**Kick-off: take-out robot for 320 to 700 t presses**

Our moulding customers run horizontal presses in tight rows, with no floor free beside them. They need a five-axis servo take-out robot that works along the press. One arm takes the product and the other the runner, and both are set down beyond the clamp end. We expect to build 200 a year as a mid-priced product.

**Press and site**
- It stands on the fixed platen: eight M20 threads in two lines 76 mm apart, pitch 80 mm, on a flat of 400 × 190 mm.
- The mould's centre line lies 600 to 700 mm in front of that pattern's centre line.
- With the robot parked, the crane must lift out moulds up to 900 mm wide.
- At most 1,800 mm above the platen and 700 kg.
- With the arms up, the bare robot must pass 100 mm above the platen's top.
- Supply is 220 V, 3.4 kW, with air at 5 to 6 bar. Press signals follow Euromap 67.
- Customers' fitters can build simple floor supports if our drawings ask for them.

**Work**
- Travel: 4.7 m along the press, 1,150 mm down, and 450 mm for each arm in the mould's opening direction.
- Product arm: 8 kg including the customer's tool, centre of gravity up to 50 mm off the mounting face. It turns the part from upright to level.
- Runner arm: 0.5 kg.
- Empty take-out (full depth, 150 mm sideways, grip, back out) within 3 s. Whole cycle with set-down within 20 s.
- Repeatability 0.1 mm at set-down.
- If power fails or a stop is pressed, the arms must not drop.
- It runs three shifts. Nobody should have to climb over the clamp to grease it.

Processes and suppliers are open.

---

**Where the beam can stand**

The set-down point fixes the main axis: a long beam from the fixed platen over the clamp. The simplest place for it is above the mould's centre line, where nothing twists it, but there it blocks the crane. I stand it on the bolt pattern and reach forward to the mould with a bridge on the carriage, which puts the arm line 654 mm in front. The beam and its covers reach 97 mm forward of their centre line. With the mould at the near limit, 600 mm, that leaves 503 mm, and half a 900 mm mould needs 450 mm.

The price is torsion. The arms and their cross beam are about 105 kg at roughly 0.6 m, or 620 N m. An open section with 6 mm walls would be some 280 times softer in twist than a closed one, so the beam is a 160 × 100 × 6 mm S355 tube. A 12 mm deck welded on top carries the rails.

Bending is the harder case. I estimate the moving carriage at 170 kg. At full travel it hangs 4.2 m beyond the last pedestal bolt: 1,670 N × 4,200³ / (3 × 206,000 × 9.0 × 10⁶) = 22 mm. With the beam's own weight the sag is about 35 mm, at some 115 MPa. It would hold, as S355 yields at 355 MPa, but be useless for placing parts. A deeper beam costs height and mass over the whole length. A post at the far end turns the span into a propped one, and the carriage at mid-span then bends it about 0.7 mm. The brief allows site supports, so I put four M6 threads under that end and make the post a condition of use.

The pedestal is a welded S235 box. Its tapered sides run 1.37 m out under the beam to shorten the free length. Before the post is in place, the overturning moment is about 17 kN m, which puts roughly 15 kN on each outer M20.

**Getting down 1,150 mm under an 1,800 mm ceiling**

The arm beam is a 156 × 80 mm aluminium extrusion bolted to the bridge. Its level puts the top of the upper lift guide 739 mm above the platen. A one-piece arm must still fill that guide when it is down, so it would stand 739 + 1,150 = 1,889 mm when up. That is too tall. I use a two-stage telescope: the stage moves 650 mm, and an endless belt on it doubles this to 1,300 mm at the tool. The highest point is then the runner arm's cable chain, at 1,614 mm.

The lift motor stays on the slide, because motor and reducer would add over 6 kg to the stage. An open AT5 belt, 25 mm wide, is clamped to both ends of the stage and loops round two idlers and a 36-tooth pulley. One turn moves the stage 180 mm.

**Forces at each axis**

- *Lift.* I estimate 11 kg for the stage and 14 kg for inner arm, wrist and load. The inner arm moves twice as far, so it counts double: (11 + 28) × 9.81 = 383 N. Accelerating the tool at 8 m/s², and the stage at half that, adds 28 × 8 + 11 × 4 = 268 N, or about 650 N in all before the rotor's own inertia. A 750 W servo (2.39 N m) through 9:1 gives 0.95 × 2.39 × 9 / 0.02865 = 713 N continuously, and the drive is held to the belt's 1,050 N. The motor's 2.5 N m brake holds 785 N. The tool runs at 2 m/s.
- *Traverse.* The same motor on a module 2, 30-tooth pinion gives 681 N at 1.05 m/s, and 170 kg at 3 m/s² needs 510 N. At three times rated torque the tooth load is 2,170 N, under the reducer shaft's 2,400 N. The 620 N m of roll on rails 140 mm apart is 4,400 N, shared by three size 25 blocks a side.
- *Strips.* A 400 W servo on a module 1.5 pinion gives 482 N at 0.79 m/s. The heavier slide is about 44 kg with its load, so 5 m/s² takes 220 N.
- *Wrist.* Only two positions are needed, so an air cylinder does it. With its centre 50 mm off the plate, the load sits 74 mm from the pivot: 8 × (9.8 + 8) × 0.074 = 10.5 N m during lifting. A 40 mm bore pushes 628 N at 5 bar, and on a 24 mm lever that is 15 N m. Two adjustable shock absorbers end the swing, so the piston never strikes its caps.
- *Sprue jaws.* A 20 mm cylinder pushes with 157 N at 5 bar on a yoke, whose two pins run in the jaws' slots.

Traverse and strips have no holding brakes. They move level, and the drives stop them. Urethane buffers at the ends, and between the two slides, are meant for a runaway: 93 J from the carriage and, with the motor's rotor counted in, 41 J from a lift and 15 J from a strip. That should take about half their length, which the maker's curves must confirm with the motor still pushing.

**Backlash that a fitter can set**

Repeatability depends on the racks. Each rack drive sits in a milled cup whose slots move it ±1 mm, so the fitter sets the mesh to 0.04 mm. The cup lifts out with the reducer and pinion for service. The traverse rack comes in six lengths, each set to the front rail and pinned with two dowels. The front rail lies against a datum strip on the deck. Deck and tube are welded and straightened first, then the seats are ground in one clamping.

**Making 200 a year**

Plate and sheet parts are laser-cut and folded, which needs no tooling and asks only for constant gauges and bend reliefs. Arm beam, stages and inner arms are 6063 extrusions. The stages alone use over 400 m a year, enough to justify a die. The slide, guide and top plates are milled from 6061, because guides and drives seat on them. The beam covers are injection-moulded ABS with 3 mm walls and 1.5° draft, and their screw holes are drilled afterwards so the mould opens straight. The control box's roof is vacuum-formed. Rails, servos, reducers, belts, chains, cylinders and valves are bought.

**Cables, air and the stop circuit**

Mains, pendant and press leads enter a junction box on the pedestal. From there, cables run along a tray and through a long chain to the control box, which rides on the bridge. A short chain feeds the product slide and an arched conduit the runner slide. A chain over each arm leads tubes and sensor wires down inside the inner arm.

"Mould area free" passes through relays that the two arm-up switches or a zone switch pull in without the controller. A stop brakes all five axes, and after 0.5 s torque is cut and the lift brakes close.

An electric pump greases the six traverse blocks and their rack. The inner arms' blocks carry their own lubricant. The other blocks have nipples, to be served with the carriage driven to the set-down end.

**Order of building**

Pedestal and beam come first, then rails, racks and blocks, and after them the stops. Carriage plate, bridge and traverse drive follow, then the arm beam, the control box and the slides. The telescopes are built on the bench and hung, and the lift drives and their belts follow. Wrist, gripper and cables come last. For the crane there are two M16 threads on the deck and one M12 on the arm beam, because the centre of gravity lies in front of the long beam. The eye bolts must come out before the robot runs. On the hook nothing else keeps the carriage from rolling along the beam, or the two slides along the arm beam, so hexagon screws, threaded to the head, lock all three before the first lift: an M12 × 70 through the carriage plate into a hole in the deck, and an M8 × 40 through each top plate into the arm beam. If the beam hangs 15° out of level, the carriage pulls 170 × 9.81 × sin 15° = 430 N on its screw, which over 40 mm bends it to about 180 MPa. The eye bolt on the arm beam carries about 620 / 0.507 = 1,220 N. A sling slanting from it at 45° along the beam to a single hook would drag the carriage with as much again and bend the screw to 180 × 1,220 / 430 = 510 MPa, so all three slings must hang upright from a lifting frame. The robot leaves the works with these screws in, and they too must come out before it runs.

**Check against the brief**

- Platen pattern and flat: met, with a foot of 360 × 170 mm on the flat of 400 × 190 mm.
- Mould line: met for the product arm, at 654 mm. The customer's tool takes up the rest. Met for the runner arm too: on a fixed mount its jaws could stand 654 − 600 = 54 mm off a central sprue, so two slots in the head of the gripper's bar let the fitter shift it 54 mm either way. Its tubes and lead need that much slack.
- Crane access: met, 503 mm against 450 mm.
- Height: met, 1,614 mm against 1,800 mm.
- Clearance with arms up: met, 126 mm against 100 mm, at the worst point of the wrist's swing.
- Mass: about 590 kg, an estimate to be confirmed by weighing.
- Travel along the press and down: met, 5,200 and 1,300 mm against 4,700 and 1,150 mm.
- Arm travel in the opening direction: met singly, 500 mm for the runner and 550 mm for the product. Both slides share one beam, and their buffers touch after 665 mm of combined travel, so the need is missed when both must make 450 mm at once. Do your moulds ask for that? The arm beam, its rails and rack would then grow by 2 × 450 − 665 = 235 mm, and the strip chain and the overhang on the bridge would have to be worked out anew.
- 8 kg on the wrist: met, 15 N m against 10.5 N m.
- 0.5 kg runner: grip to be tested on real sprues.
- Take-out: 2 × 0.83 s lift, 2 × 0.35 s strip and 0.2 s grip make about 2.6 s. To be tested.
- Whole cycle: about 14 s by the same sums. To be tested.
- Repeatability of 0.1 mm: to be tested, with the post in place. The reducers' backlash must first be specified, as it adds to the 0.04 mm of the mesh.
- Power: to be tested. The motors' rated output totals 3,050 W and the 24 V supplies 183 W, before losses, but the five axes do not all work at full load together.
- Air at 5 bar: met for the wrist, which needs 5 × 10.5 / 15 = 3.5 bar. The ejectors' vacuum and the jaws' grip are to be tested at 5 bar.
- Euromap 67: the connector and the relay contacts are there. The signals are to be tested on a press.
- Arms at a stop or power loss: met at rest, where the brakes hold 785 N against 383 N. From full speed downward, on the brake alone, the tool runs on about 2 × 41 J / (785 − 383) N = 0.2 m, and more before the brake bites. The whole run-on, with the drives' dynamic brakes, has to be worked out and then tested; if the mould leaves less room, the motor needs a stronger brake. Each inner arm hangs on two belts in series, and the brake does not cover a broken one. So each slide carries a steel bar that the fitter moves one hole, 18 mm, forward into the raised inner arm before anyone works beneath, and back before the robot runs. It bears 383 / 2 = 192 N with the lift belt off, and (383 + 1,050) / 2 = 717 N if the lift is driven down against it. To be tested with either belt off.
- Greasing: met for the traverse, by the pump. Not yet for the strip and lift blocks: the axis of their straight nipples lies 5.75 mm above the rail, and a usual 15 mm coupler needs 7.5 mm. Angled nipples or grease tubes led outward must be drawn in.
- Three shifts: not shown. A cycle every 20 s makes 4,320 a day, for which the life of guides, belts, reducers and chains has to be worked out.
- Mid-range price: not costed.

The main weakness is the dependence on the site's post. Without it the far end sags 35 mm, and the beam's twist lowers the arm line by about another 2 mm.

The model still has the arm beam, its rails and rack at their present length.

design.py (build123d, millimetres) builds the pieces and their assembly, and ends with product, the parts list, where each made piece names the folder of its shop programs. Its other words: bodies: what moves as one, the first standing still; joins: how the copies of a body hold; joints: a tree, each at 0 in the pose drawn; stops: copies that meet at the end of a range; loops: pins that close a linkage; couples: gears, screws, belts and cables; cables: drawn only; order: each copy with the way it comes from, and how far; show: about six seconds of the product at work; stands: false if it is held, hung or bolted down; mounted: what a wall, door or bench holds; slings: cloth or cord fast to two bodies; carries: the load of its use; yearly: how many are made in a year; spec: the ratings, loads, sizes and flows of such a product; drives: what moves each axis; tools: tool points with their payload. Part 1 of 6:

FILE: design.py
"""Five-axis servo take-out robot with a lengthwise beam and two telescopic arms."""
import math
from contextlib import contextmanager
from types import SimpleNamespace as Sizes

from build123d import *


X, Y, Z = Vector(1, 0, 0), Vector(0, 1, 0), Vector(0, 0, 1)
LOW, HIGH = (Align.CENTER, Align.CENTER, Align.MIN), (Align.CENTER, Align.CENTER, Align.MAX)
CUT = Mode.SUBTRACT
BOTH = (-1, 1)


def grid(xs, ys, zs=(0,)):
    return [(x, y, z) for x in xs for y in ys for z in zs]


def row(pitch, count, middle=0):
    return [middle + (k - (count - 1) / 2) * pitch for k in range(count)]


def corners(circle, z=0):
    """Four holes on a bolt circle, at 45 degrees."""
    return grid(row(circle / math.sqrt(2), 2), row(circle / math.sqrt(2), 2), [z])


# ---------------------------------------------------------------- standard parts
CLEAR = {3: 3.4, 4: 4.5, 5: 5.5, 6: 6.6, 8: 9, 10: 11, 12: 13.5, 20: 22}  # ISO 273 medium
PITCH = {3: 0.5, 4: 0.7, 5: 0.8, 6: 1, 8: 1.25, 10: 1.5, 12: 1.75, 16: 2}
CAP_HEAD = {3: (5.5, 2.5), 4: (7, 3), 5: (8.5, 4), 6: (10, 5), 8: (13, 6), 10: (16, 8), 12: (18, 10)}  # ISO 4762: head, key
BUTTON_HEAD = {3: (5.7, 2), 4: (7.6, 2.5), 5: (9.5, 3), 6: (10.5, 4)}  # ISO 7380: head, key
SUNK_HEAD = 2.24  # ISO 10642, in diameters
COUNTERBORE = {4: 8, 5: 10, 6: 11, 10: 18}
# Every screw and stud without a lock nut goes in with thread-locking compound.
FIT, RUN, LEAD_IN = 0.02, 0.05, 0.5  # interference of a press fit, play of a pin that turns, chamfer of a seat
THIN, SHEET, STOUT = 1.5, 2, 3  # sheet gauges; the inside bend radius is one thickness
RAIL_PITCH = 60
RAIL_25 = Sizes(size=25, w=23, h=22, waist=16.6, screw=6, hole=7, head=11, sink=9, top=40, gap=5.5, block_w=48, block_l=104.6, steel_l=78.6, along=50, across=35, deep=8.5)
RAIL_20 = Sizes(size=20, w=20, h=17.5, waist=14.6, screw=5, hole=6, head=9.5, sink=8.5, top=30, gap=4.6, block_w=44, block_l=77.5, steel_l=50.5, along=36, across=32, deep=6.5)
RAIL_15 = Sizes(size=15, w=15, h=15, waist=11, screw=4, hole=4.5, head=7.5, sink=5.3, top=28, gap=4.3, block_w=34, block_l=61.4, steel_l=39.4, along=26, across=26, deep=5.5)
# Servo flanges and the reducers' output faces and shafts are those of the 80 and 60 frame
FRAME_80 = Sizes(side=80, spigot=70, circle=90, screw=6, shaft=19, shaft_l=35, key=6, cap=40,
                 gear_l=110, out_spigot=60, out_circle=70, out_shaft=20, out_l=40, shoulder=4, washer=28, radial=2400)
FRAME_60 = Sizes(side=60, spigot=50, circle=70, screw=5, shaft=14, shaft_l=30, key=5, cap=32,
                 gear_l=112, out_spigot=40, out_circle=52, out_shaft=14, out_l=35, shoulder=5, washer=None, radial=1600)  # no room for an end washer: a set screw holds its pinion
TRAVERSE_MOTOR_L, LIFT_MOTOR_L, STRIP_MOTOR_L = 130, 175, 120  # the lift motor holds a brake
MOTOR_FLANGE, SPIGOT_L, PLUG_H, END_WASHER_T, RATIO = 10, 3, 10, 3, 9
SET_SCREW, SET_SCREW_AT = (4, 6), 15  # bears on the key; from the reducer's face
SENSOR_SIDE, SENSOR_L, SENSOR_HOLES, SENSOR_HOLES_AT = 18, 36, 11, 26  # block proximity switch
BEARING_D, BEARING_BORE, BEARING_W, BEARING_RING = 28, 12, 8, 17.1  # 6001
LOCK_NUT = (7, 3.2, 5)  # ISO 10511 M4: flats, hexagon, height
CLIP_GROOVE, CLIP_D, CLIP_T, CLIP_MOUTH = 6, 12, 0.7, 5.3  # DIN 6799
GREASE_NIPPLE_D = 6  # thread, major diameter
GREASE_NIPPLE_DEEP = 5.5  # length of the thread
GREASE_NIPPLE_AF = 7  # hexagon, across flats
GREASE_NIPPLE_BODY = 3  # height of the hexagon
GREASE_NIPPLE_ANGLE = 0  # the head's lean from the thread's axis
GREASE_NIPPLE_Z = 3  # height at which the head's axis leaves the thread's
GREASE_NIPPLE_OUT = 0  # along the head's axis to its foot
GREASE_NIPPLE_HEAD = 6.5  # diameter of the head's bead, which the coupler grips
CLINCH_D, CLINCH_SHANK, CLINCH_BODY, CLINCH_STUD = 5.4, 0.9, (7.9, 2), (4, 12)  # self-clinching nut and stud, M4
TERMINAL_D, TERMINAL_T, TERMINAL_SLEEVE = 8.5, 0.8, (4.9, 7.8, 18.3)  # ring terminal M4; its sleeve: diameter, from, to
DIN_RAIL_W, DIN_RAIL_BASE, DIN_RAIL_H, DIN_RAIL_T, DIN_HOOK = 35, 27, 7.5, 1, 0.7  # EN 60715 TH35
G_EIGHTH, G_QUARTER = dict(port="G1/8", d=9.73, pitch=0.907, stud=6), dict(port="G1/4", d=13.16, pitch=1.337, stud=7)  # ISO 228
FITTINGS = {"Inlet fitting": Sizes(**G_QUARTER, tube=10, flats=17, body=16.8, h=24), "Outlet fitting": Sizes(**G_QUARTER, tube=8, flats=16, body=13.8, h=21),
            "Wrist fitting": Sizes(**G_EIGHTH, tube=4, flats=13, body=9.8, h=16.7), "Gripper fitting": Sizes(port="M5", d=5, pitch=0.8, stud=4, tube=4, flats=10, body=9.8, h=16.7)}
WASHERS = {5: (10, 5.3, 1), 8: (16, 8.4, 1.6), 12: (24, 13, 2.5)}  # ISO 7089: outside, bore, thickness
STANDOFF_D, STANDOFF_L, BOARD_T = 4.2, 10, 1.6
BELT_W, BELT_PITCH, BELT_BACK, BELT_LAND, BELT_TIP = 25, 5, 0.9, 0.6, 1.8  # AT5, from the pitch line
BELT_TOOTH, BELT_FORCE = (3.6, 2.5), 1050  # root, tip; N that twelve teeth in mesh carry
GROMMET_LIP, GROMMET_LIP_T = 1.5, 1.5
CHAIN_WALL = 1.5
LONG_CHAIN = Sizes(w=84, h=45, r=133, pitch=56)
ARM_CHAIN = Sizes(w=44, h=28, r=63, pitch=33)
CHAIN_SCREW_AT = 16

# ---------------------------------------------------------------- pedestal (origin: middle of the foot's near edge)
FACING = 1  # what the mill takes off foot, top and bridge flange after welding
FOOT_L, PEDESTAL_W, FOOT_T = 360, 170, 20 - FACING
FOOT_BOLTS = grid(row(80, 4, -FOOT_L / 2 + 10), row(76, 2))  # M20 into the platen
PEDESTAL_H, PEDESTAL_TOP_T, PEDESTAL_NEAR, PEDESTAL_FAR = 380, 25 - FACING, -98, -1368
SIDE_T, SIDE_Y = 12, 80
GUSSET_ROOT, GUSSET_TIP = (-370, 88), (-1350, 292)
GUSSET_ROOT_R, GUSSET_TIP_R = 45, 30
SIDE_WINDOWS, SIDE_WINDOW_D = [(-530, 311), (-945, 311)], 36
SIDE_TAPS = grid((-74, -146), (58, 117))
RIB_X, RIB_T, RIB_WINDOW = -335, 10, 60
BELLY_L, BELLY_T, BELLY_INSET = 900, 8, 10
BEAM_BOLTS = grid((-150, -210, -370, -750, -1125, -1330), row(104, 2))  # the key passes between the rack and the front rail
PEDESTAL_EARTH = (-850, PEDESTAL_W / 2, PEDESTAL_H - PEDESTAL_TOP_T / 2)

# ---------------------------------------------------------------- long beam
# With the loaded carriage at the far end, the free beam bears 115 MPa and sags about 35 mm: the robot is sold without a post, and the site props that end.
BEAM_X = -3010  # its middle
SITE_POST_TAPS = grid(row(110, 2, -5700), row(100, 2))
LIFTING_TAPS, LIFTING_THREAD = grid((-700, -2900), [0]), 16  # for the crane's eye bolts, on both sides of the centre of gravity
TUBE_L, TUBE_W, TUBE_H, TUBE_WALL, TUBE_R = 5832, 160, 100, 6, 12
DECK_L, DECK_W, DECK_T = 5920, 190, 12
SEAT_DEPTH, SEAT_PLAY = 0.5, 1  # cut into the welded and straightened beam; ground, as no mill is so long
DATUM_STRIP = (5740, 8, 3)  # the front rail is pushed against it; the rear rail is set by running the carriage along
TUBE_Z = PEDESTAL_H + TUBE_H / 2
DECK_Z = PEDESTAL_H + TUBE_H
SEAT_Z = DECK_Z + DECK_T
ACCESS_D, END_PLATE_T = 25, 6
TRAVERSE_RAIL_L, TRAVERSE_RAIL_HOLES, TRAVERSE_RAIL_Y = 5740, 96, 70
TRAVERSE_GEAR = Sizes(module=2, teeth=30, hub=40, face=24, length=49, rack_w=24, rack_h=24, rack_teeth=150, screw=6, screws=5, sink=9)
TRAVERSE_RACKS, TRAVERSE_PINION_Y, BACKLASH = 6, 8, 0.04
RACK_DOWEL, RACK_DOWEL_SPAN = (6, 32), 840  # each length is set to the front rail with a dial gauge, then reamed with the deck and pinned
RACK_RELIEF = 0.2  # off each end: the lengths are set to pitch on their screws with a gauge piece
STOP_FACE, STOP_Y, STOP_FOOT, STOP_W, STOP_H, STOP_LEAN = 2905, -36, 52, 80, 73, 19  # its face, from the beam's middle
STOP_SCREWS = grid([36], row(44, 2))
STOP_SCREW_SEAT, STOP_BUFFER_Z = 22, 52
# Diameter, length, stud. At full speed the carriage brings 93 J, a lift 41 J and a strip 15 J; each buffer takes that in about half its length.
BIG_BUFFER, TALL_BUFFER, RISE_BUFFER, SHORT_BUFFER = (40, 40, 8), (40, 60, 8), (30, 40, 8), (25, 25, 6)
STOP_PINS, PIN_CORE, PIN_SLEEVE, PIN_STUD = {"Short": 30, "Long": 50}, 20, 26, 12  # steel pins in urethane, which the buffers meet from the side
STUD_L = 10
COVER_WALL, COVER_DRAFT = 3, 1.5
BEAM_COVER = Sizes(bottom=166, top=192, h=97, r=10, long=170, lean=12)
ARM_COVER = Sizes(bottom=80, top=80, h=156, r=8, long=165, lean=16)
BEAM_COVER_Z = PEDESTAL_H + 2
COVER_BRACKET_W, COVER_BRACKET_H, COVER_BRACKET_L = 100, 76, 70
COVER_ROOT_SCREWS = grid([0], row(40, 2), [70])
COVER_SCREWS_AT, COVER_SCREWS_APART = 58, 80
HANGER_XS, HANGER_W, HANGER_T, HANGER_TOP = [-1385 - 600 * k for k in range(8)], 30, 4, 440
HANGER_SCREW_ZS = (402, 428)
TRAY_Y, TRAY_Z, TRAY_W, TRAY_H = 190, 310, 94, 18
NEAR_TRAY, MIDDLE_TRAY, FAR_TRAY = (-2285, -822), (-4085, -2286), (-5925, -4086)  # three lengths for the brake
TRAY_SCREW_YS = row(56, 2)
CHAIN_START, CHAIN_LOOP, CHAIN_END = -2900, -3150, -498
CHAIN_Z = TRAY_Z + SHEET + LONG_CHAIN.h / 2
CHAIN_TOP_Z = CHAIN_Z + 2 * LONG_CHAIN.r
FLAG_L, FLAG_H, FLAG_REACH = 80, 22, 25
ZONE_X, ZONE_MAGNET = -2950, (FLAG_L, 18, 14)  # sets and resets the 'outside the mould' switch, which passes 19 above it; too low for the inductive one
FLAG_SCREWS = grid(row(50, 2), [0], [0])
LAMP_X, LAMP_PLATE = -3757, (130, 80, 12)
LAMP_PLATE_SCREWS, LAMP_SCREWS = grid(row(110, 2), row(56, 2)), grid(row(70, 2), [0])
LAMP_BASE_D, LAMP_BASE_H, LAMP_DOME_D, LAMP_DOME_H, LAMP_FLANGE = 80, 30, 62, 54, 5
REGULATOR_AT, REGULATOR_NECK, REGULATOR_BRACKET_W, REGULATOR_BRACKET_H = (-135, 146, 399), 36, 76, 34
REGULATOR_SIDE, REGULATOR_BOWL, REGULATOR_NECK_H, REGULATOR_PORT_Z = 53, (44, 140), 14, -16
REGULATOR_SCREWS = grid(row(58, 2), [TUBE_W / 2 + SHEET - REGULATOR_AT[1]], [22])
JUNCTION_AT, JUNCTION_L, JUNCTION_W, JUNCTION_H, JUNCTION_LIP = (-689, PEDESTAL_W / 2, 307), 258, 113, 100, 26
JUNCTION_MOUNTS = grid(row(216, 2), [SHEET], [PEDESTAL_H - PEDESTAL_TOP_T / 2 - JUNCTION_AT[2]])
JUNCTION_LID_SCREWS = grid(row(152, 2), [JUNCTION_W], [15])
SOCKET_THREAD_L = 12
# Thread and places. The mains lead's coupler fits nothing but its three-pin inlet.
SOCKETS = {"Mains inlet": (28, [(JUNCTION_L / 2, 62, 34)]), "Pendant socket": (24, [(JUNCTION_L / 2, 24, 34)]),
           "Small socket": (16, [*grid([JUNCTION_L / 2], (19, 43, 69), [76]), (JUNCTION_L / 2, 95, 34)])}
JUNCTION_EXIT, JUNCTION_EXIT_D = (-JUNCTION_L / 2, 80, 34), 46
JUNCTION_BAR_AT, JUNCTION_LID_EARTH = (70, 50, 0), (60, JUNCTION_W + SHEET, 76)
PRESS_PLUG_AT, PRESS_PLUG, PRESS_PLUG_SCREWS = (-31, 82, 0), (84, 36, 18), grid(row(72, 2), [0])
RELAY_BOARD, RELAY_BOARD_AT = (190, 70), (0, STANDOFF_L, 61)
RELAY_SOCKETS = {"gate": (-70, 28), "press stops": (-26, 28), "press signals": (34, 28), "lamp": (76, 28),
                 "pendant": (-66, -28), "safety relay": (-26, -28), "IO board": (46, -28)}
BOARD_HOLES_INSET = 5

# ---------------------------------------------------------------- carriage (origin: on the beam's axis, under the bridge's middle)
TRAVERSE, STRIPS, LIFT = 5200, {"runner": 500, "product": 550}, 650
CARRIAGE_T, CARRIAGE_W, CARRIAGE_L = 25, 200, 368
CARRIAGE_AT = (-334, 0, SEAT_Z + RAIL_25.top + CARRIAGE_T)
CARRIAGE_LOCK = (-184, 20, 0)  # for transport: an M12 x 70, screwed through the plate, reaches 5.5 into a hole in the deck
DRIVE_X = -28  # middle of the carriage plate, and the pinion's axis
TRAVERSE_BLOCKS = grid(row(112, 3, DRIVE_X), row(2 * TRAVERSE_RAIL_Y, 2))
CARRIAGE_SENSOR_XS, CARRIAGE_SENSOR_Z = (84, -166), -19  # the end switch and the zone switch
FLAG_XS = [CARRIAGE_AT[0] + CARRIAGE_SENSOR_XS[0] - end for end in (0, TRAVERSE)]  # the last 40 at each end, told apart by the zone switch
DISTRIBUTOR, DISTRIBUTOR_AT, DISTRIBUTOR_SCREWS = (80, 36, 14), (100, 4, -CARRIAGE_T), grid(row(30, 2), [0])  # for grease
BRIDGE_W, BRIDGE_H, BRIDGE_T, BRIDGE_R, BRIDGE_LID_T, BRIDGE_REAR = 312, 83, 5, 6, 5, 348
BRIDGE_BOLTS, BRIDGE_ACCESS_D, BRIDGE_KEY_D = grid(row(260, 2), (-52, 79)), 18, 12  # a long key reaches them once the roof is off
BRIDGE_DOWELS, DOWEL_SLOT = grid(row(260, 2), [0]), 2  # the second dowel of a steel piece stands in a slot
BRIDGE_EYES, BRIDGE_EYE_D = grid([BRIDGE_W / 2], row(190, 2), [32]), 20
# Each rack drive sits in a cup that brings the reducer close to the teeth; its slots set the backlash, and the drive lifts out with it
MOUNT_T, MOUNT_PLAY = 8, 2
TRAVERSE_MOUNT = Sizes(frame=FRAME_80, flange=(90, 124), cup=86, sunk=21, screw=8, screw_l=25, screws=grid(row(20, 2), row(102, 2)))
STRIP_MOUNT = Sizes(frame=FRAME_60, flange=(96, 70), cup=66, sunk=5, screw=5, screw_l=20, screws=grid(row(82, 2), row(40, 2)))
STRIKER_D, STRIKER_L, STRIKER_STUD = 40, 110, (10, 30)  # meets the far buffer 19 beyond the stroke
DRIVE_WINDOW, CABLE_WINDOW, CABLE_WINDOW_AT = (96, 136), (56, 180, 12), (-4, 190)
LONG_WINDOW, STRIP_WINDOW, WALL_WINDOW_Z = (LONG_CHAIN.w + 6, 44, 8), (ARM_CHAIN.w + 6, 44, 8), 43  # cable ways to the two chains
BLOCK_SCREW_GRIP = 18
CONDUIT_D, CONDUIT_EYE_D, CONDUIT_FOOT = 28.5, 26, (-106, -200)
GLAND_FLANGE, GLAND_D, GLAND_H, GLAND_FLOOR, GLAND_SCREWS = (54, 38, 4), 34, 20, 6, grid(row(44, 2), [0])  # grips the conduit's ribs
FLANGE_L, FLANGE_H, FLANGE_T = 444, 130, 12 - FACING
FLANGE_BOLT_XS, FLANGE_DOWEL_XS, FLANGE_DOWEL = row(380, 2), row(416, 2), (8, 24)
CARRIER_SCREWS, CARRIER_REACH = grid([-130], row(50, 2, TRAY_Y)), 60
BOX_FRONT, BOX_H, BOX_CORNER, BOX_RETURN, BOX_FOOT, BOX_LIP = -74, 263, 10, 62, 36, 20
BOX_FOOT_SCREWS = grid([BRIDGE_W / 2 - 28], (-36, 318))
BOX_PANEL_W, BOX_PANEL_SCREWS = 288, grid(row(212, 2), (14, 245))
DOOR_SKIRT = 78
WALL_EARTH, PANEL_EARTH = (322, 70), (20, 40)  # flush studs
LOUVRES, LOUVRE = grid(row(150, 2), row(20, 7, 140)), (92, 7)
SWITCH_AT, SWITCH_SIDE, KNOCKOUTS = (-26, 217), 30, [(74, 217), (-26, 158), (74, 158)]
BOX_EYE, BOX_EYE_D = (76, 58), 14
ROOF_H, ROOF_WALL, ROOF_RIM, ROOF_INSET, ROOF_R, ROOF_TOP_R, ROOF_EDGE = 77, 2.8, 8, 34, 48, 30, 10
ROOF_SCREWS = grid(row(BRIDGE_W - 24, 2), (BOX_FRONT + 23, BRIDGE_REAR - 23))
ROOF_DIMPLES, ROOF_DIMPLE_Z, ROOF_DIMPLE_R, ROOF_DIMPLE_DRAFT = grid(row(BRIDGE_W - 43, 2), row(BRIDGE_REAR - BOX_FRONT - 43, 2)), 14, 10, 14
PUMP_Y, PUMP_Z, PUMP_BRACKET = 205, 103, (84, 90, 96)  # width, height, reach
PUMP_WING = 68  # no deeper than the bracket is wide
PUMP_BRACKET_SCREWS = grid([STOUT], row(44, 2), (-72, -42))
PUMP_SCREWS = grid((36, 76), row(44, 2))
PUMP_BASE, PUMP_TANK, PUMP_MOTOR = (28, 128, -140, 30, 0, 12), ((80, 27), 112, 173), ((84, -109), 62, 134)
PUMP_BOXES, PUMP_HEAD = [(52, 116, -183, -140, 52, 121), (92, 134, -150, -60, 12, 54)], (44, 94, 46, 80, -38, 0)
PUMP_OUTLET = (96, -100, 0)
# Gear in the control box: length along x, y and z, and where it stands
CONTROLLER, CONTROLLER_AT = (110, 200, 220), (192, 135)
LOGIC_SUPPLY, LOGIC_SUPPLY_AT, VALVE_SUPPLY, VALVE_SUPPLY_AT = (30, 97, 99), (18, 62), (30, 97, 129), (18, 186)
DIN_RAIL_L, DIN_RAIL_AT = 94, (71, -8)
DIN_GEAR = {"Contactor": ((45, 80, 84), -23), "Safety relay": ((22.5, 99, 114), 12), "Breaker": ((18, 80, 72), 34)}
DIN_RAIL_SCREWS, EARTH_BAR = grid(row(62, 2), [0], [DIN_RAIL_T]), (56, 12, 12)
FLOOR_GEAR = {"Earth bar": (EARTH_BAR, (-30, 322)), "Mains filter": ((60, 40, 32), (72, 66)),
              "Valve island": ((72, 120, 62), (76, 162)), "Braking resistor": ((40, 165, 16), (-76, 190)), "Vacuum ejector": ((66, 18, 46), (74, 250), (74, 274))}
LUG, LUG_T = 12, 4
FAN, FAN_T, FAN_HOLES, FAN_AT, FAN_FOOT = 80, 25, 71.5, (62, 318, 140), 28
FAN_FOOT_SCREWS, FAN_GUARD_BARS = grid(row(50, 2), [-17], [SHEET]), (3, 11, 6)  # bars: width, pitch, count
IO_BOARD, IO_BOARD_AT = (190, 160), (200, 176)
PIN_PITCH = 3.5  # of the boards' sockets
INPUT_SOCKETS = [(x, y, 0) for y in (66, 28) for x in row(14, 5, -44) + row(14, 5, 44)]
OUTPUT_SOCKETS = grid(row(10, 8, -46) + row(10, 8, 46), [-66])
SUPPLY_SOCKET, STOP_SOCKET, READY_SOCKET, LINK_SOCKET, TOOL_SOCKET, BASE_SOCKET = (88, 44), (82, -16), (84, -32), (-88, 44), (-51, 28), (44, 28)

# ---------------------------------------------------------------- arm beam and slides
# An arm's datum lies on its lift rail's centre line, level with the middle of the strip rails.
# The runner arm is drawn; the product arm is its mirror image in x.
ARM_X, ARM_Y, ARM_Z = {"runner": -185, "product": -1120}, -654, 643
ARM_BEAM_X, ARM_BEAM_L = sum(ARM_X.values()) / 2, 1325
ARM_BEAM_FRONT, ARM_BEAM_D, ARM_BEAM_LOW, ARM_BEAM_H = 87.5, 80, -83, 156
ARM_BEAM_REAR, ARM_BEAM_TOP = ARM_BEAM_FRONT + ARM_BEAM_D, ARM_BEAM_LOW + ARM_BEAM_H
ARM_BEAM_RECESS, ARM_BEAM_RECESS_H, ARM_BEAM_STOCK = 3, 64, 0.5
ARM_BEAM_ROOM = [(14, -76), (75, -76), (75, -47), (64, -43), (64, 21), (75, 25), (75, 62), (14, 62)]
ARM_BEAM_BOLT_Z = -11
ARM_BEAM_BOLT_ZS = row(40, 2, ARM_BEAM_BOLT_Z)
STRIP_RAIL_L, STRIP_RAIL_HOLES, STRIP_RAIL_ZS = 1220, 21, row(100, 2)
STRIP_GEAR = Sizes(module=1.5, teeth=30, hub=30, face=16, length=36, rack_w=20, rack_h=15, rack_teeth=260, screw=5, screws=10, sink=0)
STRIP_PINION_Y = 149
ARM_LIFTING_Y, ARM_LIFTING_THREAD = 60, 12  # for the crane's third eye bolt, as the centre of gravity lies in front of the long beam
SWITCH_HOLDER_X, SWITCH_HOLDER_Z, SWITCH_HOLDER, SWITCH_HOLDER_GRIP, STRIP_SWITCH_Y = 172, 56, (44, 42, 20), 23, -15.5
SWITCH_HOLDER_SCREWS, STRIP_STOP = row(22, 2), (154, 18)
STRIP_FLAG, STRIP_FLAG_SCREWS = (105, 176, 66, 90), grid([112], row(12, 2, 78))  # passes 3.5 in front of the switch and 3 in front of its holder
STRIP_CHAIN_Y, STRIP_CHAIN_START, STRIP_CHAIN_LOOP, STRIP_CHAIN_END = 236, -940, -1290, -1190
STRIP_TRAY, STRIP_TRAY_SCREW_XS = (-1300, -570), row(220, 4)
PLATE_T, SLIDE_IN, SLIDE_OUT, SLIDE_LOW, SLIDE_TOP = 15, -70, 120, -128, 92
SLIDE_REAR = ARM_BEAM_FRONT - RAIL_20.top
SLIDE_FRONT = SLIDE_REAR - PLATE_T
STRIP_BUFFER_NOTCH, RISE_BUFFER_NOTCH = (10, 38, 6.5), (17, 44, 6.5)  # depth, width, corner
STRIP_BLOCKS = grid((-28, 80), STRIP_RAIL_ZS)
GUIDE_X, GUIDE_FRONT, GUIDE_LOW = 20, -28, -113
GUIDE_MID = GUIDE_X + PLATE_T / 2
LIFT_BLOCK_ZS = (-73, 57)
GUIDE_REAR_ZS, GUIDE_FRONT_ZS = (-100, -42, 10, 76), (-104, -73, -24, 64)
GUIDE_DOWEL_ZS, GUIDE_DOWEL = (-84, 58), (6, 20)  # they set the arm plumb
TOP_IN, TOP_REAR, TOP_Z = -110, 209, SLIDE_TOP + PLATE_T
TOP_MID = SLIDE_TOP + PLATE_T / 2
TOP_SLIDE_XS, TOP_FRONT_XS = (-60, 8, 60, 102), (70, 105)
TOP_REAR_XS = {"runner": row(24, 2, -84), "product": row(30, 2, 86)}
TOP_BUFFER_Y = 85
SLIDE_LOCK = (-40, 96, 0)  # for transport: an M8 x 40, screwed through the top plate, reaches 6 into a hole in the arm beam
# The locking bar is drawn parked; one hole further forward, its nose stands 5 deep in the raised inner arm
LOCK_AT, LOCK_STEP, LOCK_T, LOCK_BODY, LOCK_NOSE, LOCK_POCKET = (-77, 72), 18, 10, (-10, 10, -29, 26), (2, 10, -37, -29), 8
LIFT_PLATE_T, LIFT_AXIS = 12, (108, 159)
LIFT_FACE = GUIDE_FRONT - LIFT_PLATE_T
LIFT_PLATE_TOP, LIFT_PLATE_LOW = 205, -148
LIFT_SENSOR = (10.5, -136)  # its face, 4.5 from the lower belt clamp's steel plate
BELT_Y, PULLEY_TEETH, PULLEY_FLANGE, PULLEY_HUB = -62.5, 36, 64, 36
PULLEY_R = PULLEY_TEETH * BELT_PITCH / (2 * math.pi)
IDLER_D, IDLER_W, IDLER_FLANGE, IDLER_FLANGE_T, IDLER_BORE, AXLE_COLLAR, AXLE_PLAY = 60, 29, 66, 1.2, 24, 16.5, 0.1  # 60 is the least for the back of AT5
BELT_PRESS = 0.1  # the tensioned belt's back is drawn this far into the idlers
IDLERS = [(IDLER_D / 2 - BELT_PRESS, z) for z in (92, -4)]
AXLE_STAND = LIFT_FACE - BELT_Y - IDLER_W / 2
AXLE_FOOT, AXLE_FOOT_T = 26, 6.5  # keeps the axle flat on its plate under the belt's pull
POST_L, POST_AF, POSTS = 80, 8, [(22, 142), (22, -88)]
SLIDE_COVER_IN, SLIDE_COVER_OUT, SLIDE_COVER_LOW, SLIDE_COVER_TOP = 12, 165, -121, 209
SLIDE_COVER_KNEE, SLIDE_COVER_HEEL, SLIDE_COVER_SIDE_SCREW = 12, 108, 143
SLIDE_COVER_SHORT, SLIDE_COVER_LONG, SLIDE_COVER_STEP = 39, 104, 96
ARROW, ARROWS = [(0, 0), (9, 44), (-7, 25), (-35, 27)], [(99 - 10.5 * k, 131 - 94 * k) for k in range(3)]
HOOD_W, HOOD_D, HOOD_TOP, HOOD_SCREW_XS = 106, 104, 263, row(70, 2)
ARM_CHAIN_X, ARM_CHAIN_LOOP = -82, {"runner": 894, "product": 868}
ARM_CHAIN_FOOT, ARM_CHAIN_HEAD = 172, 833
GUIDE_H, GUIDE_WING, GUIDE_FOOT, GUIDE_WINDOW = 300, 30, 30, (32, 46)
GUIDE_FOOT_SCREWS = grid(row(26, 2), [20], [SHEET])
CONDUIT_Z, CONDUIT_REACH, CONDUIT_EYE_Y, CONDUIT_TOP, CONDUIT_R = 197, 51, 27.5, 990, 135

# ---------------------------------------------------------------- telescope (stage origin: its middle, on the arm's datum line)
STAGE_Z, STAGE_L, STAGE_END_T = 333, 1042, 12
STAGE_FACE, STAGE_WEB, STAGE_FRONT, STAGE_REAR = GUIDE_X - RAIL_20.top, 12, GUIDE_FRONT, 34
STAGE_BACK, STAGE_MID = STAGE_FACE - STAGE_WEB, STAGE_FACE - STAGE_WEB / 2
STAGE_FLANGES, STAGE_GAP = (-46, -6), 46
STAGE_END_YS = (-17, 24)
LIFT_RAIL_L, LIFT_RAIL_HOLES, INNER_RAIL_L, INNER_RAIL_HOLES = 1000, 17, 940, 16
STAGE_COVER_IN, STAGE_COVER_FRONT, STAGE_COVER_SIDE, STAGE_COVER_LIP = -88, -106, 56, 12
STAGE_COVER_SCREW_XS, STAGE_COVER_SCREW_YS = (-70, -16), (-90, -62)
STAGE_STOP_ZS, LIFT_STOP = row(STAGE_L - 42, 2), (-29, 57)  # 3 from the buffers at both ends of the stroke
RETURN_X, RETURN_SPAN, RETURN_TEETH, RETURN_FLANGE = -45, 950, 28, 50  # a belt of 408 teeth
RETURN_R = RETURN_TEETH * BELT_PITCH / (2 * math.pi)
RETURN_INSET = (STAGE_L - RETURN_SPAN) / 2
PULLEY_PLATE, PULLEY_PLATE_GAP, PULLEY_SLOTS, PULLEY_SLOT_PLAY = (-62, -7, 112), 6, (76, 98), 6
ANCHOR_L, CLAMP_W, ANCHOR_T, CLAMP_PLATE_T, GROOVE_W, GROOVE_DEEP = 59, 43, 16, 6, 4, 1.3
ANCHOR_GROOVES = [6 + BELT_PITCH * k for k in range(11)]
CLAMP_ROWS, ANCHOR_TEETH_W = row(34, 2), 27
CLAMP_SCREWS = grid([8.5 + 15 * k for k in range(4)], CLAMP_ROWS)
ANCHOR_SCREW_YS, PACKER_T = row(16, 2), 2 * BELT_PITCH  # the screws draw the lower anchor down on a packer, picked to give 850 N in the belt
JAW_L, JAW_T, HOLDER_T, HOLDER_FOOT = 40, 8, 14, 7
JAW_GROOVES, JAW_SCREWS = row(BELT_PITCH, 9), grid(row(25, 2), CLAMP_ROWS)
SLIDE_CLAMP_TOOTH, ARM_CLAMP_TOOTH = 35, 248  # counted round the doubling belt
HOLDER_REACH, HOLDER_SCREWS, ARM_HOLDER_SCREW_ZS = 58, grid([47], [0], row(24, 2)), row(12, 2)
INNER_FACE, INNER_D, INNER_TOP = STAGE_BACK - RAIL_15.top, 44, 757
INNER = {"runner": Sizes(w=31, low=-241, room=(19, 32), screw=4, pattern=(21, 33)), "product": Sizes(w=46, low=-255, room=(34, 32), screw=4, pattern=(35, 35))}
INNER_BLOCK_ZS, INNER_SLOT, INNER_SLOT_AT = (587, 722), (52, 14), 36
MAST_X, MAST_SCREW_ZS, MAST_OUT, MAST_TOP, MAST_WING = -66, (722, 746), -122, 940, 30
MAST_WINDOW, MAST_SLOTS, MAST_SLOT = (44, 42), (818, 830), (44, 5)

# ---------------------------------------------------------------- wrist (origin: on the pivot, the tool facing -x)
WRIST_Z, WRIST_OFFSET = 167.5, 22
CRANK, WRIST_STROKE, STROKE_SPARE = Vector(26, -WRIST_OFFSET), 50, 1  # the stops, not the cylinder's caps, end the swing
WRIST_FLANGE = (66, 60, 18)
CYLINDER_SIDE, CYLINDER_L, CYLINDER_HOLES, ROD_D, ROD_OUT, PORT_AT = 47, 94, 35, 14, 7, 8.2  # slim compact cylinder
CYLINDER_BORE, CYLINDER_CAP, PISTON_T = 40, 16, 12  # 15 N m at 5 bar; 8 kg, 50 off the plate, asks 11 while the arm lifts
NOSE_L, NOSE_BORE, NOSE_SEAT, TIE_L = 48, 26, 8, 130
CHEEK_T, CHEEK_R, CHEEK_TOP, CHEEK_SCREWS = 6, 12, 86, grid(row(14, 2, WRIST_OFFSET), (67, 80))
PIVOT_D, BUSH_D, LINK_PIN, LINK_T, LINK_R, LUG_W, EYE_D, EYE_REACH = 10, 14, 8, 3, 8, 9, 18, 26
LINK_BUSH_D, LINK_BUSH_L, LINK_PIN_L, LINK_PLAY = 10, 8, 20, 0.5
DAMPER_D, DAMPER_L, DAMPER_LEVER, DAMPER_NUT = 8, 42, 26, (10, 3)  # M8 x 1; their faces are the adjustable stops
WRIST_STOP_T, WRIST_STOP_LEG, WRIST_STOP_L, WRIST_STOP_CORNER, WRIST_STOP_SCREWS = 12, 18, 44, 20, [(9, 37), (37, 9)]
KNUCKLE_W, KNUCKLE_FACE, KNUCKLE_H = 46.6, 16, 36
TOOL_PLATE, TOOL_LOBE, TOOL_WAIST = (100, 66, 8), 10, (92, 62)  # the dampers' plungers land on the waist, between the lobes
TOOL_SCREWS, TOOL_TAPS = grid(row(30, 2), row(24, 2)), grid(row(80, 2), row(46, 2))
PORT_BLOCK, PORT_BLOCK_SCREW_XS, PORT_TUBES = (60, 16, 18), row(14, 2), (4, 4, 6, 6)  # two grip and two vacuum circuits
CYLINDER_TOP = ARM_Z + INNER["product"].low - WRIST_FLANGE[2] - WRIST_Z
ROD_END = STROKE_SPARE - ROD_OUT - WRIST_STROKE
EYE_Z = CYLINDER_TOP - CYLINDER_L + ROD_END - EYE_REACH
LINK_L = math.hypot(CRANK.X - WRIST_OFFSET, EYE_Z - CRANK.Y)
WRIST_TRAVEL = CRANK.X + LINK_L - EYE_Z  # a quarter turn brings the crank pin under the rod

# ---------------------------------------------------------------- sprue gripper (origin: between the jaws, on the bar's face)
GRIP_Z, GRIP_OFFSET = 191, 26  # the bar lies on the socket's face
SOCKET, SOCKET_GRIP = (52, 58, 42), 20
SOCKET_SLIT, SOCKET_NOTCH, SOCKET_PINCH, SOCKET_PINCH_L = (2.5, 9), 8, (-8, -25, -21), 20  # width and depth; the screw across the slit: its notch, head and length
BAR_T, BAR_W, BAR_FOOT_W, BAR_LOW, BAR_HEAD, BAR_HEAD_SCREW_ZS = 10, 30, 40, 16, (126, 38), (9, 29)
GRIP_SHIFT = 54  # either way along the head's slots, to bring the jaws to the mould's centre line
BAR_TOP = ARM_Z + INNER["runner"].low - SOCKET[2] - GRIP_Z
GRIP_CYLINDER, GRIP_CYLINDER_LOW, GRIP_CYLINDER_SCREWS, GRIP_STROKE = (26, 36, 84), 76, grid(row(20, 2), (84, 154)), 10
BAR_TAPS, BAR_HOLE_Z = grid(row(20, 2), row(17.5, 5, 119)), 58
GRIP_BORE, GRIP_PORT_ZS, GRIP_TRAVEL = 20, (22, 56), GRIP_STROKE - STROKE_SPARE  # the jaws meet before the piston bottoms
JAW_PIVOT, JAW_PIN_Z, JAW_OPEN, FINGER_T, FINGER_TIP = (12, 25), 41, 14, 8, -23
FINGER_TEETH, FINGER_PITCH, FINGER_TOOTH_H = 6, 4, 1.2
JAW_PIN, JAW_BOSS, YOKE, GRIP_ROD = 4, 6, (9, 34, 14), 8
JAW_SHOULDER, JAW_SHOULDER_L, JAW_SEAT = 5, 10, 1.5  # the shoulder screw sits so deep in the bar that the jaw has 0.5 of end play


# ================================================================ features, used inside BuildPart
def block(x0, x1, y0, y1, z0, z1, mode=Mode.ADD):
    with Locations(((x0 + x1) / 2, (y0 + y1) / 2, (z0 + z1) / 2)):
        Box(abs(x1 - x0), abs(y1 - y0), abs(z1 - z0), mode=mode)


def pegs(points, way, d, length, mode=Mode.ADD):
    with Locations(*[Plane(p, z_dir=way) for p in points]):
        Cylinder(d / 2, length, align=LOW, mode=mode)


def holes(points, way, d, depth):
    pegs(points, way, d, depth, CUT)


def through(points, d):
    """Holes right through a plate that lies in XY."""
    with Locations(*[p[:2] for p in points]):
        Hole(d / 2)


def lead_ins(points, way, d):
    """Chamfers the mouths of holes that a spigot, bush, shaft or pin goes into."""
    with Locations(*[Plane(p, z_dir=way) for p in points]):
        Cone(d / 2 + LEAD_IN, d / 2, LEAD_IN, align=LOW, mode=CUT)


def countersinks(points, way, d):
    """For the heads of sunk screws."""
    with Locations(*[Plane(p, z_dir=way) for p in points]):
        Cone(SUNK_HEAD * d / 2, d / 2, (SUNK_HEAD - 1) * d / 2, align=LOW, mode=CUT)


def fold(panel, a, b, t, angle=90, r=None):
    """Adds a bend to the edge a-b of a sheet panel, which lies to the left of that edge; a positive angle
    folds toward the panel's +z. Gives the flange's plane: x runs from b to a, y away from the bend."""
    r = r or t
    start, end = panel.from_local_coords(a), panel.from_local_coords(b)
    along, rise = (start - end).normalized(), panel.z_dir * t
    axis = Axis(end + panel.z_dir * (t + r if angle > 0 else -r), along if angle > 0 else -along)
    revolve(Face(Wire.make_polygon([start, end, end + rise, start + rise])), axis, abs(angle))
    turn = lambda v: v.rotate(Axis((0, 0, 0), axis.direction), abs(angle))
    return Plane(axis.position + turn(end - axis.position), along, turn(panel.z_dir))


def flange(panel, a, b, t, outside, angle=90, r=None):
    """A plain flange that stands 'outside' high, measured over the bend."""
    plane = fold(panel, a, b, t, angle, r)
    with Locations(plane):
        Box(math.dist(a, b), outside - t - (r or t), t, align=Align.MIN)
    return plane


def outline(points, radius, only=None):
    """A polygon with rounded corners, inside BuildSketch."""
    shape = Polygon(*points, align=None, mode=Mode.PRIVATE)
    chosen = [v for v in shape.vertices() if only is None or any(math.dist((v.X, v.Y), p) < 0.01 for p in only)]
    add(shape.face().fillet_2d(radius, chosen))


def shifted(points, by):
    return [tuple(Vector(*p) + Vector(*by)) for p in points]


def rail_holes(count):
    return row(RAIL_PITCH, count)


def block_holes(rail, centres):
    return [(x + dx, y + dy, 0) for x, y, *_ in centres for dx, dy, _ in grid(row(rail.along, 2), row(rail.across, 2))]


def rack_length(gear):
    return gear.rack_teeth * math.pi * gear.module


def rack_screws(gear):
    """From the middle of the pitch line; the teeth point to +y."""
    return grid(row(rack_length(gear) / gear.screws, gear.screws), [-(gear.rack_w + gear.module / 4) / 2], [gear.rack_h - gear.sink])


def pitch_radius(gear):
    return gear.module * gear.teeth / 2


def board_holes(size):
    """No more than 90 apart."""
    spans = [side - 2 * BOARD_HOLES_INSET for side in size]
    return grid(*[row(span / math.ceil(span / 90), math.ceil(span / 90) + 1) for span in spans])


def lug_holes(size):
    """The two fixing holes of a unit in the control box, beyond its shorter sides."""
    return grid(row(size[0] + LUG, 2), [0]) if size[0] > size[1] else grid([0], row(size[1] + LUG, 2))


def chain_screws(chain):
    return row(chain.w / 2, 2)


TRAVERSE_RACK_Y = TRAVERSE_PINION_Y - pitch_radius(TRAVERSE_GEAR)
TRAVERSE_RACK_XS = row(rack_length(TRAVERSE_GEAR), TRAVERSE_RACKS)
STRIP_RACK_Y = STRIP_PINION_Y - pitch_radius(STRIP_GEAR)
BRIDGE_FRONT = ARM_Y + ARM_BEAM_REAR + FLANGE_T
BOX_Y, BOX_L = (BOX_FRONT + BRIDGE_REAR) / 2, BRIDGE_REAR - BOX_FRONT
PULLEY_FACE = BELT_W + 2
PULLEY_MID = GUIDE_FRONT - BELT_Y
CHAIN_GUIDE_Y = -INNER_D / 2 + ARM_CHAIN.h + 2 * ARM_CHAIN.r
STRIP_CHAIN_LOW = ARM_Z + ARM_BEAM_LOW
STRIP_CHAIN_HIGH = STRIP_CHAIN_LOW + 2 * ARM_CHAIN.r + ARM_CHAIN.h


# ================================================================ pedestal: a MIG-welded box
def make_pedestal_foot():
    with BuildPart() as foot:
        block(-FOOT_L, 0, -PEDESTAL_W / 2, PEDESTAL_W / 2, 0, FOOT_T)
        through(FOOT_BOLTS, CLEAR[20])
    return foot.part


def make_pedestal_side():
    top = PEDESTAL_H - PEDESTAL_TOP_T
    with BuildPart() as side:
        with BuildSketch() as shape:
            outline([(-4, FOOT_T), (PEDESTAL_NEAR - 4, top), (PEDESTAL_FAR + 2, top), GUSSET_TIP, GUSSET_ROOT, (4 - FOOT_L, FOOT_T)], GUSSET_TIP_R, [GUSSET_TIP])
            fillet(shape.vertices().sort_by_distance(GUSSET_ROOT)[0], GUSSET_ROOT_R)
        extrude(amount=SIDE_T / 2, both=True)
        through(SIDE_WINDOWS, SIDE_WINDOW_D)
        through(SIDE_TAPS, 5)
    return side.part


def make_pedestal_rib():
    with BuildPart() as rib:
        Box(2 * (SIDE_Y - SIDE_T), PEDESTAL_H - PEDESTAL_TOP_T - FOOT_T, RIB_T)
        Hole(RIB_WINDOW / 2)
    return rib.part


def make_pedestal_belly():
    with BuildPart() as belly:
        Box(BELLY_L, 2 * (SIDE_Y - SIDE_T), BELLY_T, align=LOW)
    return belly.part


def make_pedestal_top():
    with BuildPart() as top:
        block(PEDESTAL_FAR, PEDESTAL_NEAR, -PEDESTAL_W / 2, PEDESTAL_W / 2, -PEDESTAL_TOP_T, 0)
        through(BEAM_BOLTS, 12)
        holes([(JUNCTION_AT[0] + x, PEDESTAL_W / 2, -PEDESTAL_TOP_T / 2) for x, _, _ in JUNCTION_MOUNTS], -Y, 6, 14)
        holes(shifted([PEDESTAL_EARTH], (0, 0, -PEDESTAL_H)), -Y, 4, 10)
    return top.part


# ================================================================ long beam: tube, deck, datum strip and end plates are stitch-welded
def make_beam_tube():
    bolts, rear = shifted(BEAM_BOLTS, (-BEAM_X, 0, 0)), TUBE_W / 2
    with BuildPart() as tube:
        with BuildSketch(Plane.YZ):
            RectangleRounded(TUBE_W, TUBE_H, TUBE_R)
            RectangleRounded(TUBE_W - 2 * TUBE_WALL, TUBE_H - 2 * TUBE_WALL, TUBE_R - TUBE_WALL, mode=CUT)
        extrude(amount=TUBE_L / 2, both=True)
        holes(bolts, Z, ACCESS_D, TUBE_H)
        holes(bolts, -Z, CLEAR[12], TUBE_H)
        holes([(x - BEAM_X, rear, z - TUBE_Z) for x in HANGER_XS for z in HANGER_SCREW_ZS], -Y, 6, TUBE_WALL)
        holes([(REGULATOR_AT[0] + x - BEAM_X, rear, REGULATOR_AT[2] + z - TUBE_Z) for x, _, z in REGULATOR_SCREWS], -Y, 5, TUBE_WALL)
        holes(shifted(LAMP_PLATE_SCREWS, (LAMP_X - BEAM_X, 0, -TUBE_H / 2)), Z, 6, TUBE_WALL)
        holes(shifted(SITE_POST_TAPS, (-BEAM_X, 0, -TUBE_H / 2)), Z, 6, TUBE_WALL)
        holes(shifted(LIFTING_TAPS, (-BEAM_X, 0, TUBE_H / 2)), -Z, LIFTING_THREAD, TUBE_WALL)
    return tube.part


def deck_seats():
    """From and to in y: front rail, rear rail, racks."""
    front, rear = (side * TRAVERSE_RAIL_Y - RAIL_25.w / 2 for side in BOTH)
    tips = TRAVERSE_RACK_Y + TRAVERSE_GEAR.module
    return [(front, front + RAIL_25.w + SEAT_PLAY), (rear - SEAT_PLAY, rear + RAIL_25.w + SEAT_PLAY), (tips - TRAVERSE_GEAR.rack_w - SEAT_PLAY, tips + SEAT_PLAY)]


def rack_dowels():
    """From the middle of a length's pitch line."""
    return grid(row(RACK_DOWEL_SPAN, 2), [rack_screws(TRAVERSE_GEAR)[0][1]])


def make_beam_deck():
    with BuildPart() as deck:
        Box(DECK_L, DECK_W, DECK_T + SEAT_DEPTH, align=LOW)
        for near, far in deck_seats():
            block(-DECK_L / 2, DECK_L / 2, near, far, DECK_T, DECK_T + SEAT_DEPTH, CUT)
        through(grid(rail_holes(TRAVERSE_RAIL_HOLES), row(2 * TRAVERSE_RAIL_Y, 2)), RAIL_25.screw)
        through([p for x in TRAVERSE_RACK_XS for p in shifted(rack_screws(TRAVERSE_GEAR), (x, TRAVERSE_RACK_Y, 0))], TRAVERSE_GEAR.screw)
        through([p for x in TRAVERSE_RACK_XS for p in shifted(rack_dowels(), (x, TRAVERSE_RACK_Y, 0))], RACK_DOWEL[0] - FIT)
        through([(end * (STOP_FACE + x), STOP_Y + y) for end in BOTH for x, y, _ in STOP_SCREWS], 10)
        through(shifted(BEAM_BOLTS, (-BEAM_X, 0, 0)), ACCESS_D)
        through(shifted(LIFTING_TAPS, (-BEAM_X, 0, 0)), LIFTING_THREAD)
        through(shifted([CARRIAGE_LOCK], (CARRIAGE_AT[0] - BEAM_X, 0, 0)), CLEAR[12])
        holes([p for x in (*FLAG_XS, ZONE_X) for p in shifted(FLAG_SCREWS, (x - BEAM_X, DECK_W / 2, DECK_T / 2))], -Y, 4, 8)
    return deck.part


def make_datum_strip():
    """The rail lies against y = 0."""
    length, width, height = DATUM_STRIP
    with BuildPart() as strip:
        block(-length / 2, length / 2, -width, 0, 0, height)
    return strip.part


def make_beam_end_plate():
    with BuildPart() as plate:
        with BuildSketch():
            RectangleRounded(TUBE_W - 2, TUBE_H - 2, TUBE_R - 1)
        extrude(amount=END_PLATE_T)
        through([(y, BEAM_COVER_Z + z - TUBE_Z) for _, y, z in COVER_ROOT_SCREWS], 5)
        Hole(7 / 2)  # vent
    return plate.part


def rack(gear):
    """Both ends lie in the middle of a gap."""
    step, m = math.pi * gear.module, gear.module
    half, root, end = lambda y: step / 4 - y * math.tan(math.radians(20)), -1.25 * m, rack_length(gear) / 2 - RACK_RELIEF
    tooth = [(half(root), root), (half(m), m), (-half(m), m), (-half(root), root)]
    with BuildPart() as bar:
        with BuildSketch():
            Polygon((-end, root), (-end, m - gear.rack_w), (end, m - gear.rack_w), (end, root), *[(x + dx, y) for x in row(-step, gear.rack_teeth) for dx, y in tooth], align=None)
        extrude(amount=gear.rack_h)
        through(rack_screws(gear), CLEAR[gear.screw])
        if gear.sink:
            holes(rack_screws(gear), Z, COUNTERBORE[gear.screw], gear.sink)
    return bar.part


def make_traverse_rack():
    with BuildPart() as bar:
        add(rack(TRAVERSE_GEAR))
        through(rack_dowels(), RACK_DOWEL[0] + FIT)
        lead_ins(lifted(rack_dowels(), TRAVERSE_GEAR.rack_h), -Z, RACK_DOWEL[0] + FIT)
    return bar.part


def make_traverse_stop():
    with BuildPart() as stop:
        with BuildSketch(Plane.XZ):
            Polygon((0, 0), (STOP_FOOT, 0), (STOP_FOOT - STOP_H * math.tan(math.radians(STOP_LEAN)), STOP_H), (0, STOP_H), align=None)
        extrude(amount=STOP_W / 2, both=True)
        through(STOP_SCREWS, CLEAR[10])
        holes(shifted(STOP_SCREWS, (0, 0, STOP_SCREW_SEAT)), Z, COUNTERBORE[10], STOP_H)
        holes([(0, 0, STOP_BUFFER_Z)], X, BIG_BUFFER[2], STUD_L + 3)
    return stop.part


# End covers draw along x from their mouth; z = 0 is the bottom of the mouth
def cover_body(size, inset, reach=0):
    draft = math.tan(math.radians(COVER_DRAFT))
    with BuildPart() as body:
        for x in (-reach, size.long + 10):
            less = inset + x * draft
            with BuildSketch(Plane.YZ.offset(x)):
                outline([(less - size.bottom / 2, less), (size.bottom / 2 - less, less), (size.top / 2 - less, size.h - less), (less - size.top / 2, size.h - less)], size.r - inset)
        loft(ruled=True)
        split(bisect_by=nose_plane(size).offset(-inset), keep=Keep.BOTTOM)
        fillet(body.faces().sort_by(Axis.X)[-1].edges(), size.r - inset - 1)
    return body.part


def nose_plane(size):
    lean = math.radians(size.lean)
    return Plane((size.long - size.h / 2 * math.tan(lean), 0, size.h / 2), Y, (math.cos(lean), 0, -math.sin(lean)))


def cover_wall(size):
    """The outside of the wall that is screwed to the cover bracket: x along the draw, z into the cover."""
    if size is BEAM_COVER:
        return Location(Plane.XY)
    return Location(Plane((0, -size.bottom / 2, ARM_BEAM_BOLT_Z - ARM_BEAM_LOW), X, Y))


DRAFTED = Rot(0, -COVER_DRAFT, 0)
COVER_SCREWS = grid([COVER_SCREWS_AT], row(COVER_SCREWS_APART, 2))

def cover_outside(size):
    """The cover as a solid: a stepped collar at the mouth, and a sunk panel with ribs in the nose."""
    panel_w, panel_h, step = size.bottom - 2 * size.r - 24, size.h - 2 * size.r - 20, 0.6 * size.h
    with BuildPart() as collar:
        add(cover_body(size, -0.8))
        with BuildSketch(Plane.XZ):
            Polygon((0, 12), (8, 12), (8, step), (36, step + 6), (44, size.h - 12), (0, size.h - 12), align=None)
        extrude(amount=size.top, both=True, mode=Mode.INTERSECT)
    with BuildPart() as cover:
        add(cover_body(size, 0))
        add(collar.part)
        with BuildSketch(nose_plane(size)):
            RectangleRounded(panel_w, panel_h, 5)
            if size is BEAM_COVER:
                with Locations((0, -panel_h / 3)), GridLocations(24, 0, 4, 1):
                    Rectangle(7, panel_h / 3 + 2, mode=CUT)
        extrude(amount=0.8, dir=-X, mode=CUT)
    return cover.part


def end_cover(size):
    with BuildPart() as cover:
        add(cover_outside(size))
        add(cover_body(size, COVER_WALL, 1), mode=CUT)
        with Locations(cover_wall(size) * DRAFTED), Locations(*COVER_SCREWS):
            Cylinder(CLEAR[4] / 2, 4 * COVER_WALL, mode=CUT)
    return cover.part


def make_beam_end_cover():
    return end_cover(BEAM_COVER)


def make_arm_beam_cover():
    return end_cover(ARM_COVER)


def make_cover_bracket():
    draft, half = math.radians(COVER_DRAFT), COVER_BRACKET_W / 2
    root = (COVER_WALL + 2 * SHEET) / math.cos(draft) + 2 * SHEET * math.tan(draft)
    with BuildPart() as bracket:
        block(0, SHEET, -half, half, root, COVER_BRACKET_H)
        flange(Plane.YZ, (-half, root), (half, root), SHEET, COVER_BRACKET_L, 90 + COVER_DRAFT)
        holes(COVER_ROOT_SCREWS, X, CLEAR[5], SHEET)
        with Locations(DRAFTED), Locations(*COVER_SCREWS):
            Cylinder(CLINCH_D / 2, 4 * COVER_WALL, mode=CUT)
    return bracket.part


def make_tray_hanger():
    half, reach = HANGER_W / 2, TRAY_Y + TRAY_W / 2 - TUBE_W / 2
    with BuildPart() as hanger:
        block(-half, half, 2 * HANGER_T, reach, -HANGER_T, 0)
        flange(Plane.XY.offset(-HANGER_T), (-half, 2 * HANGER_T), (half, 2 * HANGER_T), HANGER_T, HANGER_TOP - TRAY_Z + HANGER_T)
        holes([(0, 0, z - TRAY_Z) for z in HANGER_SCREW_ZS], Y, CLEAR[6], HANGER_T)
        through([(0, TRAY_Y - TUBE_W / 2 + y) for y in TRAY_SCREW_YS], 3)
    return hanger.part


def tray(span):
    length, flat = span[1] - span[0], TRAY_W / 2 - 2 * SHEET
    with BuildPart() as channel:
        block(0, length, -flat, flat, 0, SHEET)
        flange(Plane.XY, (0, -flat), (length, -flat), SHEET, TRAY_H)
        flange(Plane.XY, (length, flat), (0, flat), SHEET, TRAY_H)
        with Locations(*grid([x - span[0] for x in HANGER_XS if span[0] < x < span[1]], TRAY_SCREW_YS, [SHEET])):
            CounterSinkHole(CLEAR[3] / 2, SUNK_HEAD * 3 / 2, counter_sink_angle=90)
        if span[0] < CHAIN_START < span[1]:
            through(grid([CHAIN_START - CHAIN_SCREW_AT - span[0]], chain_screws(LONG_CHAIN)), CLEAR[4])
    return channel.part


def make_near_tray():
    return tray(NEAR_TRAY)


def make_middle_tray():
    return tray(MIDDLE_TRAY)


def make_far_tray():
    return tray(FAR_TRAY)


def make_traverse_flag():
    half, top = FLAG_L / 2, FLAG_H - 2 * SHEET
    with BuildPart() as flag:
        block(-half, half, 0, SHEET, -DECK_T / 2, top)
        flange(Plane.XZ.offset(-SHEET), (half, top), (-half, top), SHEET, FLAG_REACH, -90)
        holes(FLAG_SCREWS, Y, CLEAR[4], SHEET)
    return flag.part


def make_lamp_plate():
    with BuildPart() as plate:
        with BuildSketch():
            RectangleRounded(*LAMP_PLATE[:2], 4)
        extrude(amount=-LAMP_PLATE[2])
        through(LAMP_PLATE_SCREWS, CLEAR[6])
        through(LAMP_SCREWS, 4)
    return plate.part


def make_regulator_bracket():
    half, root = REGULATOR_BRACKET_W / 2, TUBE_W / 2 + 2 * SHEET - REGULATOR_AT[1]
    with BuildPart() as bracket:
        with BuildSketch():
            outline([(-half, root), (half, root), (26, 26), (-26, 26)], 12, [(26, 26), (-26, 26)])
            Circle(REGULATOR_NECK / 2 + 0.25, mode=CUT)
        extrude(amount=SHEET)
        flange(Plane.XY, (-half, root), (half, root), SHEET, REGULATOR_BRACKET_H)
        holes(REGULATOR_SCREWS, -Y, CLEAR[5], SHEET)
    return bracket.part


RELAY_BOARD_HOLES = [(RELAY_BOARD_AT[0] + x, 0, RELAY_BOARD_AT[2] + z) for x, z, _ in board_holes(RELAY_BOARD)]


def make_junction_box():
    x, y0, y1, gap = JUNCTION_L / 2 - 2 * SHEET, 2 * SHEET, JUNCTION_W - 2 * SHEET, 0.5
    with BuildPart() as box:
        block(-x, x, y0, y1, 0, SHEET)
        flange(Plane.XY, (gap - x, y0), (x - gap, y0), SHEET, JUNCTION_H)
        flange(Plane.XY, (x - gap, y1), (gap - x, y1), SHEET, JUNCTION_LIP)
        flange(Plane.XY, (x, y0 + gap), (x, y1 - gap), SHEET, JUNCTION_H)
        flange(Plane.XY, (-x, y1 - gap), (-x, y0 + gap), SHEET, JUNCTION_H)
        holes(JUNCTION_MOUNTS, -Y, CLEAR[6], SHEET)
        holes(RELAY_BOARD_HOLES, Y, STANDOFF_D, SHEET)
        holes(JUNCTION_LID_SCREWS, -Y, CLINCH_D, SHEET)
        holes(shifted(lug_holes(EARTH_BAR), JUNCTION_BAR_AT), Z, CLINCH_STUD[0], SHEET)
        for d, spots in SOCKETS.values():
            holes(spots, -X, d + 0.4, SHEET)
        holes([JUNCTION_EXIT], X, JUNCTION_EXIT_D, SHEET)
        holes(shifted(PRESS_PLUG_SCREWS, PRESS_PLUG_AT), Z, CLEAR[4], SHEET)
        with BuildSketch(Plane.XY.shift_origin(PRESS_PLUG_AT)):
            RectangleRounded(PRESS_PLUG[0] - 30, PRESS_PLUG[1] - 12, 3)
        extrude(amount=SHEET, mode=CUT)
    return box.part
